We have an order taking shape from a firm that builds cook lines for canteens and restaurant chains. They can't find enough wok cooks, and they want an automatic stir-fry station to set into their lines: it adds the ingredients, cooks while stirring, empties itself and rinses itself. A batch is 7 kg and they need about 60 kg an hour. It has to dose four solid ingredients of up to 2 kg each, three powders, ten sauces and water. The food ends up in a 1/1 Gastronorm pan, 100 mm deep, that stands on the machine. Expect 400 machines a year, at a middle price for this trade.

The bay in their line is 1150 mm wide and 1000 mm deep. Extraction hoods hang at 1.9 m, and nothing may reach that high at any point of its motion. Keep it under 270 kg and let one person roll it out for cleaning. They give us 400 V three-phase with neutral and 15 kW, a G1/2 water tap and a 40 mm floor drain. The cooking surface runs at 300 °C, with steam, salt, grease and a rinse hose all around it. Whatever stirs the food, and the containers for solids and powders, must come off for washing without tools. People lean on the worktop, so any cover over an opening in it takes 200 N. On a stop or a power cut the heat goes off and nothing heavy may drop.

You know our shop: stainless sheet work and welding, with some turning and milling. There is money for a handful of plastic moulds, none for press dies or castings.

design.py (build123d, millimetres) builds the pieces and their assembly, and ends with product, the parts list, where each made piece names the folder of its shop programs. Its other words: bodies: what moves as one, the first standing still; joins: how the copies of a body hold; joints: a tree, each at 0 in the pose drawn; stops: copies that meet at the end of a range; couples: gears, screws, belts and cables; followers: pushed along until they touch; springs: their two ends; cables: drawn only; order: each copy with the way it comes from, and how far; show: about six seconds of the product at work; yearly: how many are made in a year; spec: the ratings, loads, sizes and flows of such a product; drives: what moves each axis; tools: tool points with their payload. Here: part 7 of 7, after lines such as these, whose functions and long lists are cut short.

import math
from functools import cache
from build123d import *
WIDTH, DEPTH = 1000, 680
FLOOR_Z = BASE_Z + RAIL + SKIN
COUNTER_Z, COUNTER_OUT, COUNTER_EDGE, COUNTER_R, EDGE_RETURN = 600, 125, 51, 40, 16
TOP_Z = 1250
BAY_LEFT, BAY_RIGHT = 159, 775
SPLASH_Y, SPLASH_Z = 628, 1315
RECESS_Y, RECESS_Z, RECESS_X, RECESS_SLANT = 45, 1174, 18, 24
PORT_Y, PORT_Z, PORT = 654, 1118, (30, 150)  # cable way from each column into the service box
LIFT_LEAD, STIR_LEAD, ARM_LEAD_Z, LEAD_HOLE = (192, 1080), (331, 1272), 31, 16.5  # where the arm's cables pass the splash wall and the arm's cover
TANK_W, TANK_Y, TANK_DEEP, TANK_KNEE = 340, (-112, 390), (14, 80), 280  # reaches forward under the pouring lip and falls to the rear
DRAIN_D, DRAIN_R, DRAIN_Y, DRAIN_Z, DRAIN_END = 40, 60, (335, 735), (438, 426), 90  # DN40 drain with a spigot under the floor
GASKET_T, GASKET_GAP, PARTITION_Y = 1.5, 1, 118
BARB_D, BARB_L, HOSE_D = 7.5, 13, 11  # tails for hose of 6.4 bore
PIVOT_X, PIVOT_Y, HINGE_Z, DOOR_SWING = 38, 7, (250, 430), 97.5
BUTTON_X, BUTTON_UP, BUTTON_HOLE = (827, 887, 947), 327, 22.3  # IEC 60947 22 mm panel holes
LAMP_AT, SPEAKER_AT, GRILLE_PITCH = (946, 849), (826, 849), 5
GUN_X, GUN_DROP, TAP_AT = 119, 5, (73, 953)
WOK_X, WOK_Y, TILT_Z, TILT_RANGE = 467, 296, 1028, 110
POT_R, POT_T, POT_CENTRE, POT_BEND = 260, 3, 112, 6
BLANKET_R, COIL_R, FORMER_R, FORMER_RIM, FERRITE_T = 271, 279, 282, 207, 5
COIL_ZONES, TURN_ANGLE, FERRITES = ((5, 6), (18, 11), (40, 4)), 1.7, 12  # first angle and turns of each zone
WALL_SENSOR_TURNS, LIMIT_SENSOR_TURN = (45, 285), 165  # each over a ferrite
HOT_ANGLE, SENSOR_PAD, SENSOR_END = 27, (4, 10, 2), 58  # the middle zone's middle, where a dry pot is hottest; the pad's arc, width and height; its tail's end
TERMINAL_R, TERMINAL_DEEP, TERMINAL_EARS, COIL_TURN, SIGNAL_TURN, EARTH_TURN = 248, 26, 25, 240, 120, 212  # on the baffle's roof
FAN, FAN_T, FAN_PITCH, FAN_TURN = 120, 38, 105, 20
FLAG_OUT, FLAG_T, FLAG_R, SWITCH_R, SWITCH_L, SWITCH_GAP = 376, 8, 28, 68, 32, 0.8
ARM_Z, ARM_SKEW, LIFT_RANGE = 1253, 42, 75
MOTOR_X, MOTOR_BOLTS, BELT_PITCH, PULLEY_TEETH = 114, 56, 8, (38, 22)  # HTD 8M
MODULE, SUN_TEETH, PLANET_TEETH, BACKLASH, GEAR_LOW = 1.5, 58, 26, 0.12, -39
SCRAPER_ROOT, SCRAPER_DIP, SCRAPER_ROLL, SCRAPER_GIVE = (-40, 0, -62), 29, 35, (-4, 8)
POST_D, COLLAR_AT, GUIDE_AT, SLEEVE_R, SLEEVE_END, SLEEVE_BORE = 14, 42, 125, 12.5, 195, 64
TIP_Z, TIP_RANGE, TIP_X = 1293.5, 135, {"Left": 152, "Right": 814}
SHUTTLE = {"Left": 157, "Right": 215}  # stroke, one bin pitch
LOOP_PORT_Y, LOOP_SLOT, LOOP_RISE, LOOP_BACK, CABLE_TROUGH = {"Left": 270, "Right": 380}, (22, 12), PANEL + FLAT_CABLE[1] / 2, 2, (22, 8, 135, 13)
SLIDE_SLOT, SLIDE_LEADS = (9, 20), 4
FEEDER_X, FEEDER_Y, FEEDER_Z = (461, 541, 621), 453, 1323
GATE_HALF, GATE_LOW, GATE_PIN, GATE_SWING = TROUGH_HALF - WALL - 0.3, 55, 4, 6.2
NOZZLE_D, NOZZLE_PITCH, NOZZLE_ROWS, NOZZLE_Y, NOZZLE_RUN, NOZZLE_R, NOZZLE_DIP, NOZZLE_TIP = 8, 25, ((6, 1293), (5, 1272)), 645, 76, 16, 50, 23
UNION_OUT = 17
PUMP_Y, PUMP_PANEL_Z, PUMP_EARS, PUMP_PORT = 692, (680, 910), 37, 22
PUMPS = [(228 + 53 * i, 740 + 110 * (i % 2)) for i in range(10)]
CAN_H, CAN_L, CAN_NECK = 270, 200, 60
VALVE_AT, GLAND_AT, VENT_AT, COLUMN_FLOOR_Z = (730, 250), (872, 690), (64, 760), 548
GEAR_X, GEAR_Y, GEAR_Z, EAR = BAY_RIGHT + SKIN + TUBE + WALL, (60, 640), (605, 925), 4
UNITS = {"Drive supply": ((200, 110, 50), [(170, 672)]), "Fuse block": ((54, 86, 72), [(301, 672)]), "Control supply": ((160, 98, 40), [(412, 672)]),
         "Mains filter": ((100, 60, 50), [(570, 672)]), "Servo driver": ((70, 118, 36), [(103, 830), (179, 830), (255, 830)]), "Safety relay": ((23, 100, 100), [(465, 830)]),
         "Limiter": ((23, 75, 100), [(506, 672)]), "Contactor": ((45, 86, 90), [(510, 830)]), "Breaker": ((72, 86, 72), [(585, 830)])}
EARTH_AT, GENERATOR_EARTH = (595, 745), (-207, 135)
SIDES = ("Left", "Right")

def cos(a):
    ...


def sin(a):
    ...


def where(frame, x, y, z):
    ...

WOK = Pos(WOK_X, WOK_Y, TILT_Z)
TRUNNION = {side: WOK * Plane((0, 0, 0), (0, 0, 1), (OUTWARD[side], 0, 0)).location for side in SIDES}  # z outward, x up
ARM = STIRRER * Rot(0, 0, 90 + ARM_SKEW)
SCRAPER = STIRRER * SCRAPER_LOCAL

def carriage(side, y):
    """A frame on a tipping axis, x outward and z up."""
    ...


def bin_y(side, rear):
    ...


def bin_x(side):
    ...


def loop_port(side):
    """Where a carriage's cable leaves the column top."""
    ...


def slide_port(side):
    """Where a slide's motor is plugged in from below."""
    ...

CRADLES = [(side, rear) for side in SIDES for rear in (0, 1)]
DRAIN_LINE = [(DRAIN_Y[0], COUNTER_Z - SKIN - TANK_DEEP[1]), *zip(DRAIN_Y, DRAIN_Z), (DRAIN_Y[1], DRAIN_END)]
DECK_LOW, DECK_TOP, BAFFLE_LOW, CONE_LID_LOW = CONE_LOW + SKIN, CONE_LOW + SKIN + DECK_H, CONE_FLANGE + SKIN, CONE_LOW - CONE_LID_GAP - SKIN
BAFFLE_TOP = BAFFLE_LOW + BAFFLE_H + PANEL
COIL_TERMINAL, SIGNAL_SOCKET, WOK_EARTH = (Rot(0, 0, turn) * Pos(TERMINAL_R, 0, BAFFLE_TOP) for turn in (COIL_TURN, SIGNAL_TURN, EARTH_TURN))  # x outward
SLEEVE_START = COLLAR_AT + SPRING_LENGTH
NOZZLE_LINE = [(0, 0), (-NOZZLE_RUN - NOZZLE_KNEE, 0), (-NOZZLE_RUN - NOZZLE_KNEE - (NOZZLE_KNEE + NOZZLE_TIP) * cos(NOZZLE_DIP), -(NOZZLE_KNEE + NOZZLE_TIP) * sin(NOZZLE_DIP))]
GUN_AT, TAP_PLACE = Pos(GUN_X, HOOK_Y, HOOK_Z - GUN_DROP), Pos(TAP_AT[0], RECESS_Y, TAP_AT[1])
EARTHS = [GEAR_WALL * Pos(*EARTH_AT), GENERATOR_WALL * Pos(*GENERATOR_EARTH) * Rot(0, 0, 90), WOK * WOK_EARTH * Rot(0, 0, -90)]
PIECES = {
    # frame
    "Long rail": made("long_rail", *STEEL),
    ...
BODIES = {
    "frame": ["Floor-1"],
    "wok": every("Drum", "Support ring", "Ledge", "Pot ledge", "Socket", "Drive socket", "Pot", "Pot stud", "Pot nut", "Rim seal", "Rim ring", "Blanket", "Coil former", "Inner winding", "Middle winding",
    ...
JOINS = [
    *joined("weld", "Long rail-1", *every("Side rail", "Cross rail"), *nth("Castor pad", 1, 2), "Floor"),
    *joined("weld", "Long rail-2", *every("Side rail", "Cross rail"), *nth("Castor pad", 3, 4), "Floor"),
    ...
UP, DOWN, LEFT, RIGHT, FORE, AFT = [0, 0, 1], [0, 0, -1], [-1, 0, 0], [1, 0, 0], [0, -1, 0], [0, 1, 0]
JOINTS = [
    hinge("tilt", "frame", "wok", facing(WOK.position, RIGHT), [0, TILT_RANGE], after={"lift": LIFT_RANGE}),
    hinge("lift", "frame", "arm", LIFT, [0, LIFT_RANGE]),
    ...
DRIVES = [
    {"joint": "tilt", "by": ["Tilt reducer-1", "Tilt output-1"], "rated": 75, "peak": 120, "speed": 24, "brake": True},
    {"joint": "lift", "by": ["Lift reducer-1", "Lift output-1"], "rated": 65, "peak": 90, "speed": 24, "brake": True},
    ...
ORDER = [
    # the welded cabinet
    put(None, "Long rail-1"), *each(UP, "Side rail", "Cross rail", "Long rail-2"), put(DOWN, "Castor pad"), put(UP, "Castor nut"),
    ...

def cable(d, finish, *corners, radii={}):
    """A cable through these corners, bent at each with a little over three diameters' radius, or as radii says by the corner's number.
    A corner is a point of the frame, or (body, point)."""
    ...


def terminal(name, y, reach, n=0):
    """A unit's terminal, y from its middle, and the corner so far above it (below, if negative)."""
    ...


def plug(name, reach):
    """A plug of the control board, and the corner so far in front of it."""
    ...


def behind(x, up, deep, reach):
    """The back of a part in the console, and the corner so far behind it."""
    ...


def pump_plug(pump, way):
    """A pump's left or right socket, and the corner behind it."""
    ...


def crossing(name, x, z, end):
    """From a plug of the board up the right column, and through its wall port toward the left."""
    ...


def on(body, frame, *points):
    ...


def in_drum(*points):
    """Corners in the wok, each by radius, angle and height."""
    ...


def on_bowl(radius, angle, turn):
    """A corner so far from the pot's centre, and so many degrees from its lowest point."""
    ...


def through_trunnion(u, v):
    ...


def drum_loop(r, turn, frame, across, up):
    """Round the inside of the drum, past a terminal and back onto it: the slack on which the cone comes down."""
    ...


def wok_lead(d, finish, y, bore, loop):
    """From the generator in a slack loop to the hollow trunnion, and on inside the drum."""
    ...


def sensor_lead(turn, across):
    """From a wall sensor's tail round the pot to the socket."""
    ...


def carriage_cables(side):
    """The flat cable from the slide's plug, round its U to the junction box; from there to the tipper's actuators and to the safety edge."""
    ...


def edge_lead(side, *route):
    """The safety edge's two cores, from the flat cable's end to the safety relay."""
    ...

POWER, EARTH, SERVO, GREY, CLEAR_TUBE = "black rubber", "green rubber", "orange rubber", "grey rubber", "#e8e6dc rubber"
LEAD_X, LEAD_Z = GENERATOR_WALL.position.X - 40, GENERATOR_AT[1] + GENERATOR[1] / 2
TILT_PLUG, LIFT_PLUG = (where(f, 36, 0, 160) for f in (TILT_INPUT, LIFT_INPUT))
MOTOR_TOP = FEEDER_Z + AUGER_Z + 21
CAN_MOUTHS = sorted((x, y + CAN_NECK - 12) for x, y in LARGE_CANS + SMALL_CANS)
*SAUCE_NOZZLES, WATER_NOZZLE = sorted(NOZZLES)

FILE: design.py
TUBE_Y, CAP_Z = PUMP_Y + PUMP_PORT, FLOOR_Z + CAN_H + 20

# Rails
#   400 V, 3 phases + N, 22 A: mains gland, 32 A breaker with earth leakage trip, filter; from there by a 4 A fuse to the control supply,
#     and through the contactor to the generator and, by a 6 A fuse, to the drive supply
#   earth: the cord's core goes from the gland straight to the frame's stud; the wok has a lead of its own from a second stud, through the trunnion
#   48 V, 12.5 A: drive supply to the three servo drivers (15 A peak each; tilt and lift move in turn)
#   24 V, 13 A: control supply to the control board, screen, limiter and safety relay; through an 8 A fuse and the relay's 10 A contacts it is the motor rail
#     of tippers, slides, feeders, pumps and valve, of which five at most run at a time
#     each plug of the board has a fuse of its own: 3 A on the field branches (two motors at a time), 1 A valve, 2 A screen, 0.5 A console and home switch
# Drivers and inputs
#   tilt servo with brake and encoder: driver 3, hybrid cable 4 x 1.5 + 3 pairs; lift servo likewise: driver 2; stirrer motor with Hall sensors and encoder: driver 1
#   tip actuators (brakes, and output encoders, which keep the angle through a stop or power cut), slides (home switches), feeders and pumps: built-in drivers, chained by four-core cables of motor rail and RS-485;
#     each carriage hangs on a flat high-flex cable, 16 x 1.5, of those four cores and its safety edge's two
#   coil with its thermistor, three pot sensors (one in the middle and two on the hot band; the hottest rules), coil fan and vent fan: the generator's own outputs and inputs;
#     in the drum all leads end at a terminal block, a plug and an earth stud on the cone
#   limit sensor on the hot band: the limiter, by a lead of its own; it needs neither generator nor board
#   generator and drivers: RS-485 from the board
#   wok home switch, flow meter, selector: board inputs; water valve, signal lamp: board outputs; speaker: the screen's audio output
#   stop button (two channels), the limiter's contact, the trays' safety edges (all in series) and reset button: safety relay, which drops the contactor and the motor rail,
#     so that heat and pumps stop, the brakes close and the valve shuts
# The controller lifts the arm only with the stirrer parked as drawn, and tilts the wok only with the arm up. It holds the generator to 13.8 kW.
# A cable of several cores is one line, sauce and water hoses are lines too, and their ties and clips are left out
CABLES = [
    # mains and earth
    cable(18, POWER, (GLAND_AT[0], DEPTH + 32, GLAND_AT[1]), (GLAND_AT[0], 585, GLAND_AT[1]), terminal("Breaker", 0, -1)[0]),
    cable(5, EARTH, (GLAND_AT[0], DEPTH - 12, GLAND_AT[1]), (GLAND_AT[0], 650, GLAND_AT[1]), (GEAR_X + 4, 650, EARTH_AT[1]), (GEAR_X + 4, EARTH_AT[0] + 20, EARTH_AT[1])),
    cable(4, EARTH, where(EARTHS[1], 20, 0, 4), where(EARTHS[1], 75, 0, 4), (26, 617, 975), *through_trunnion(5.5, 5),
          *in_drum((264, 200, 8), (264, 222, 8), (264, 222, -40), (258, 198, -66), (252, 194, BAFFLE_TOP + 34)), *on("wok", EARTHS[2], (50, 0, 4), (20, 0, 4))),
    cable(12, POWER, *terminal("Breaker", -15, 50), (964, 570, 911), (964, 545, 560), *terminal("Mains filter", -25, -94)[::-1]),
    cable(12, POWER, *terminal("Mains filter", -30, 28), *terminal("Contactor", 8, -28)[::-1]),
    cable(7, POWER, *terminal("Mains filter", -44, 40), (940, 526, 730), (940, 319, 575), *terminal("Fuse block", 18, -66)[::-1]),
    cable(7, POWER, *terminal("Fuse block", 18, 35), *terminal("Control supply", -50, 29)[::-1]),
    cable(7, POWER, *terminal("Contactor", -12, 50), (978, 498, 911), (978, 283, 575), *terminal("Fuse block", -18, -66)[::-1]),
    cable(7, POWER, *terminal("Fuse block", -18, 35), *terminal("Drive supply", 55, 29)[::-1]),
    cable(12, POWER, *terminal("Contactor", 10, 57), (835, PORT_Y, 935), (835, PORT_Y, 1062), (LEAD_X, PORT_Y, 1062), (LEAD_X, 570, 1062), (LEAD_X, 570, LEAD_Z)),
    # 48 V and the three servo axes
    *[cable(6, POWER, *terminal("Drive supply", y - UNITS["Drive supply"][1][0][0], 20), *terminal("Servo driver", 0, -20, n)[::-1]) for n, (y, _) in enumerate(UNITS["Servo driver"][1])],
    cable(8, SERVO, *terminal("Servo driver", 20, 38, 2), (TILT_PLUG[0], 430, 925), (TILT_PLUG[0], 480, TILT_PLUG[2]), TILT_PLUG),
    cable(8, SERVO, *terminal("Servo driver", 20, 43, 1), (850, PORT_Y, 990), (850, PORT_Y, LIFT_LEAD[1]), (LIFT_PLUG[0], PORT_Y, LIFT_LEAD[1]), (*LIFT_PLUG[:2], LIFT_LEAD[1]), LIFT_PLUG),
    cable(8, SERVO, *terminal("Servo driver", 20, 48, 0), (825, 400, 945), (862, PORT_Y, 1030), (862, PORT_Y, 1094), (400, PORT_Y, 1094), (STIR_LEAD[0], 690, 1094), (STIR_LEAD[0], 690, STIR_LEAD[1]),
          (STIR_LEAD[0], SPLASH_Y - 22, STIR_LEAD[1]), *on("arm", ARM, (283, -58, ARM_LEAD_Z), (283, 0, ARM_LEAD_Z), (MOTOR_X + 128, 0, ARM_LEAD_Z))),
    cable(4, GREY, *plug("drivers", 50), (868, 364, 750), *terminal("Servo driver", 22, -33, 2)[::-1]),
    *[cable(4, GREY, *terminal("Servo driver", -22, -30, n), *terminal("Servo driver", 22, -30, n - 1)[::-1]) for n in (1, 2)],
    # 24 V and the stop circuit
    cable(5, POWER, *terminal("Control supply", 12, 36), (885, 424, 745), *plug("supply", 66)[::-1]),
    cable(5, POWER, *terminal("Control supply", -60, -35), *terminal("Fuse block", 0, -41)[::-1]),
    cable(5, POWER, *terminal("Fuse block", 0, 22), (912, 301, 725), (912, 459, 725), *terminal("Safety relay", -6, -35)[::-1]),
    cable(5, POWER, *terminal("Safety relay", -7, 30), (897, 424, 898), *plug("motor rail", 45)[::-1]),
    cable(3, GREY, *terminal("Safety relay", 6, -27), *terminal("Contactor", -15, -34)[::-1]),
    cable(3, GREY, *terminal("Safety relay", 0, -50), *terminal("Limiter", 0, 24)[::-1]),
    cable(6, "yellow rubber", *behind(BUTTON_X[0], BUTTON_UP, 45.5, 30), (960, 190, 1150), (960, 190, 906), *terminal("Safety relay", 0, 38)[::-1]),
    cable(4, GREY, *behind(BUTTON_X[2], BUTTON_UP, 45.5, 50), (972, 200, 1150), (972, 200, 914), *terminal("Safety relay", 7, 46)[::-1]),
    # console
    cable(4, GREY, *behind(BUTTON_X[1], BUTTON_UP, 45.5, 18), (887, 170, 1100), (887, 170, 797), *plug("console", 68)[::-1]),
    cable(4, GREY, (LAMP_AT[0], 45.5, LAMP_AT[1]), (LAMP_AT[0], 100, LAMP_AT[1]), *plug("console", 95)[::-1]),
    cable(6, GREY, *behind(860, 60, 36, 30), (872, 90, 780), *plug("screen", 45)[::-1]),
    cable(3, GREY, (SPEAKER_AT[0], 23.5, SPEAKER_AT[1]), (SPEAKER_AT[0], 45, SPEAKER_AT[1]), (SPEAKER_AT[0], 45, 915), *behind(SPEAKER_AT[0], 60, 36, 20)[::-1]),
    # generator, coil, pot sensor and fans
    cable(5, GREY, *crossing("generator", 921, 1118, 110), (110, 585, 1118), (110, 585, LEAD_Z)),
    cable(4, GREY, *crossing("home switch", 914, 1108, 101), (101, WOK_Y + SWITCH_R, 1108),
          *[where(TRUNNION["Left"], up, SWITCH_R, FLAG_OUT - SWITCH_GAP - SWITCH_L - back) for up, back in ((1108 - TILT_Z, 14), (0, 14), (0, 0))]),
    cable(4, GREY, (VENT_AT[0], 660, VENT_AT[1] + FAN / 2), (VENT_AT[0], 660, 930), (VENT_AT[0], 585, 930), (VENT_AT[0], 585, LEAD_Z)),
    wok_lead(7, "red rubber", 400, (0, 5), drum_loop(270, COIL_TURN + 2, COIL_TERMINAL, 9, 30)),
    wok_lead(7, "red rubber", 430, (5, -2), drum_loop(256, COIL_TURN - 2, COIL_TERMINAL, -9, 30)),
    cable(7, "red rubber", on_bowl(COIL_R, 43, COIL_TURN + 2), *on("wok", WOK * COIL_TERMINAL, (-38, 9, 13), (-TERMINAL_DEEP / 2, 9, 13))),
    cable(7, "red rubber", on_bowl(COIL_R, 9, COIL_TURN), *in_drum((50, COIL_TURN, -192), (140, COIL_TURN, -172)), *on("wok", WOK * COIL_TERMINAL, (-38, -9, 13), (-TERMINAL_DEEP / 2, -9, 13))),
    *[cable(7, "red rubber", *[on_bowl((BLANKET_R + COIL_R) / 2, a, 180) for a in (first + turns * TURN_ANGLE, following)]) for (first, turns), (following, _) in zip(COIL_ZONES, COIL_ZONES[1:])],
    wok_lead(5, GREY, 460, (-5, -1), drum_loop(262, SIGNAL_TURN, SIGNAL_SOCKET, 0, 34)),
    wok_lead(4, GREY, 490, (-1, -7), drum_loop(252, SIGNAL_TURN + 2, SIGNAL_SOCKET, 9, 34)),
    cable(3, GREY, *terminal("Limiter", 0, -40), (992, UNITS["Limiter"][1][0][0], 606), (992, PORT_Y, 700), (992, PORT_Y, 1174), (60, PORT_Y, 1174), (27.5, 420, 1000), *through_trunnion(-6, 4.5),
          *drum_loop(272, SIGNAL_TURN - 2, SIGNAL_SOCKET, -9, 34)),
    cable(4, GREY, *in_drum((0, 0, POT_CENTRE - FORMER_R - 20), (0, 0, -212), (140, SIGNAL_TURN, -172)), *on("wok", WOK * SIGNAL_SOCKET, (-38, 5, 10), (-TERMINAL_DEEP / 2, 5, 10))),
    cable(3, GREY, on_bowl(COIL_R, HOT_ANGLE, SIGNAL_TURN), on_bowl(COIL_R + 16, HOT_ANGLE, SIGNAL_TURN), *on("wok", WOK * SIGNAL_SOCKET, (-38, 0, 14), (-TERMINAL_DEEP / 2, 0, 14))),
    cable(4, GREY, *in_drum(*[(r, 90 + FAN_TURN, DECK_TOP + FAN_T / 2) for r in (FAN / 2, 130)]), *on("wok", WOK * SIGNAL_SOCKET, (-44, -5, 10), (-TERMINAL_DEEP / 2, -5, 10))),
    *[sensor_lead(turn, across) for turn, across in zip((*WALL_SENSOR_TURNS, LIMIT_SENSOR_TURN), (-12, 7, 12))],
    # carriages, feeders, pumps and valve
    cable(5, GREY, *plug("right carriage", 146), (965, 324, 1180), (slide_port("Right")[0], slide_port("Right")[1] - SLIDE_LEADS, 1180), (slide_port("Right")[0], slide_port("Right")[1] - SLIDE_LEADS, TOP_Z)),
    cable(5, GREY, *crossing("left carriage", 944, 1152, slide_port("Left")[0]), *[(slide_port("Left")[0], slide_port("Left")[1] - SLIDE_LEADS, z) for z in (1152, TOP_Z)]),
    *carriage_cables("Left"), *carriage_cables("Right"),
    edge_lead("Left", (loop_port("Left")[0], LOOP_PORT_Y["Left"] + LOOP_BACK, 1182), (loop_port("Left")[0], PORT_Y, 1182), (984, PORT_Y, 1182), (984, 462, 922)),
    edge_lead("Right", (loop_port("Right")[0], LOOP_PORT_Y["Right"] + LOOP_BACK, 1195), (978, 468, 1150), (978, 468, 922)),
    cable(5, GREY, *crossing("feeders", 951, 1164, sum(FEEDER_X[1:]) / 2), *[(x, 668, z) for x, z in ((sum(FEEDER_X[1:]) / 2, 1400), (FEEDER_X[2] + 8, 1400), (FEEDER_X[2] + 8, MOTOR_TOP))]),
    *[cable(5, GREY, (b - 8, 680, MOTOR_TOP), (b - 8, 680, 1390), (a + 8, 680, 1390), (a + 8, 680, MOTOR_TOP)) for a, b in zip(FEEDER_X, FEEDER_X[1:])],
    cable(6, GREY, *crossing("pumps", 936, 1140, 745), (*pump_plug(PUMPS[-1], 1)[1][:2], 1140), *pump_plug(PUMPS[-1], 1)[::-1]),
    *[cable(5, GREY, *pump_plug(a, 1), *pump_plug(b, -1)[::-1]) for a, b in zip(PUMPS, PUMPS[1:])],
    cable(5, GREY, *crossing("valve", 928, 1128, 215), (175, 678, 1128), (175, 678, 500), (BAY_LEFT + 58, VALVE_AT[0], 440), (BAY_LEFT + 58, VALVE_AT[0], VALVE_AT[1] + 52)),

    # sauce tubes from each can to its pump and on to its nozzle, water to the last nozzle and to the rinse gun: all 6.4 bore, clipped on their barbs
    *[cable(HOSE_D, CLEAR_TUBE, (x, y, CAP_Z - 15), (x, y, 470 if y < WOK_Y else 460), (px, TUBE_Y, 520), (px, TUBE_Y, pz - 44)) for (x, y), (px, pz) in zip(CAN_MOUTHS, PUMPS)],
    *[cable(HOSE_D, CLEAR_TUBE, (px, TUBE_Y, pz + 44), (px, TUBE_Y, 940), (x, TUBE_Y, 1200), (x, TUBE_Y, z), (x, NOZZLE_Y + UNION_OUT, z)) for (px, pz), (x, z) in zip(PUMPS, SAUCE_NOZZLES)],
    cable(HOSE_D, "blue rubber", (BAY_LEFT + 98, *VALVE_AT), (310, *VALVE_AT), (310, 755, 900), (WATER_NOZZLE[0], 755, 1200), (WATER_NOZZLE[0], 755, WATER_NOZZLE[1]), (WATER_NOZZLE[0], NOZZLE_Y + UNION_OUT, WATER_NOZZLE[1])),
    cable(HOSE_D, "blue rubber", (BAY_LEFT + 18, VALVE_AT[0], VALVE_AT[1] + 40), (BAY_LEFT + 18, VALVE_AT[0], 380), (BAY_LEFT + 18, PORT_Y, 380), (TAP_AT[0], PORT_Y, 380), (TAP_AT[0], PARTITION_Y - 9, 450),
          (TAP_AT[0], PARTITION_Y - 9, TAP_AT[1]), (TAP_AT[0], RECESS_Y + 16, TAP_AT[1])),
    cable(15, "#1f6fb0 rubber", where(TAP_PLACE, 0, -28, -77), (TAP_AT[0], 17, 858), (52, 26, 720), (52, 26, 617), (139, -24, 617), (139, -24, 720), (GUN_X, -25, 935), where(GUN_AT, 0, -22, -109)),
]

product = {
    "name": "Induction stir-fry robot, 7 kg",
    "yearly": 400,
    "pieces": PIECES,
    "bodies": BODIES,
    "joins": JOINS,
    "joints": JOINTS,
    "drives": DRIVES,
    "tools": [{"on": "Pot-1", "at": where(WOK, 0, 0, -90), "payload_kg": 7},
              *[{"on": f"{side} bin-{rear + 1}", "at": where(carriage(side, bin_y(side, rear)), bin_x(side), 0, 70), "payload_kg": 2} for side, rear in CRADLES]],
    "stops": [{"joint": "scraper", "at": at, "between": ["Guide pin-1", "Scraper post-1"]} for at in SCRAPER_GIVE]
    + [{"joint": "lift", "at": 0, "between": ["Lift lever-1", "Arm stop-2"]}]
    + [{"joint": f"gate {n}", "at": at, "between": [f"Gate-{n}", f"{other}-{n}"]} for n in (1, 2, 3) for at, other in ((0, "Spout"), (GATE_SWING, "Left guide"))]
    + [stop for s, side in enumerate(SIDES, 1) for stop in ({"joint": f"{side.lower()} door", "at": 0, "between": [f"Strike plate-{s}", f"Door catch-{s}"]},
                                                            {"joint": f"{side.lower()} door", "at": DOOR_SWING, "between": [f"Door-{s}", f"{side} frame-1"]})],
    "couples": [{"follows": "stir motor", "drive": "stir", "between": ["Motor pulley-1", "Spindle pulley-1"], "belt": "Belt-1"},
                {"follows": "planet", "drive": "stir", "ratio": SUN_TEETH / PLANET_TEETH, "between": ["Planet gear-1", "Sun gear-1"]}],
    "followers": [{"joint": "scraper", "between": ["Scraper blade-1", "Pot-1"], "toward": -1}],
    "springs": [{"copy": "Scraper spring-1", "from": ["stirrer", where(SCRAPER, 0, 0, COLLAR_AT)], "to": ["scraper", where(SCRAPER, 0, 0, SLEEVE_START)]}],
    "cables": CABLES,
    "order": ORDER,
    "show": [
        {"move": {"stir": 180, "pump 1": 720, "left front bin tip": TIP_RANGE, "right front bin tip": TIP_RANGE}, "seconds": 1.2},
        {"move": {"stir": 300, "left front bin tip": 0, "right front bin tip": 0}, "seconds": 0.8},
        {"move": {"stir": 400, "left shuttle": SHUTTLE["Left"], "right shuttle": SHUTTLE["Right"], **{f"{name} {n}": to for name, to in (("feed", 720), ("gate", GATE_SWING)) for n in (1, 2, 3)}}, "seconds": 0.7},
        {"move": {"stir": 520, "left rear bin tip": TIP_RANGE, "right rear bin tip": TIP_RANGE, "gate 1": 0, "gate 2": 0, "gate 3": 0}, "seconds": 0.8},
        {"move": {"stir": 620, "left rear bin tip": 0, "right rear bin tip": 0}, "seconds": 0.7},
        {"move": {"stir": 720, "left shuttle": 0, "right shuttle": 0}, "seconds": 0.7},
        {"move": {"lift": LIFT_RANGE}, "seconds": 1},
        {"move": {"tilt": TILT_RANGE}, "seconds": 1.3},
    ],
    # 1000 is the cabinet's width, which the bins overhang; of the liquid paths only the nozzles and the drain are solid, the rest are hoses
    "spec": {"size": [WIDTH, 909, 1470], "grams": 210000, "volts": 400, "watts": 15000, "hot": {"Pot-1": 300},
             "loads": [{"on": "Tank cover-1", "newtons": 200, "way": DOWN, "at": [WOK_X, sum(TANK_Y) / 2, COUNTER_Z]}],  # a hand that leans on the strainer
             "flows": [{"of": "water", "bar": 3, "bore": 5, "in": [WATER_NOZZLE[0], NOZZLE_Y - 2, WATER_NOZZLE[1]],
                        "out": [WATER_NOZZLE[0], NOZZLE_Y + NOZZLE_LINE[-1][0] + 2 * cos(NOZZLE_DIP), WATER_NOZZLE[1] + NOZZLE_LINE[-1][1] + 2 * sin(NOZZLE_DIP)]},
                       {"of": "water", "bar": 0, "bore": 35, "in": [WOK_X, DRAIN_Y[0], DRAIN_LINE[0][1] - 2], "out": [WOK_X, DRAIN_Y[1], DRAIN_END + 2]}]},
}
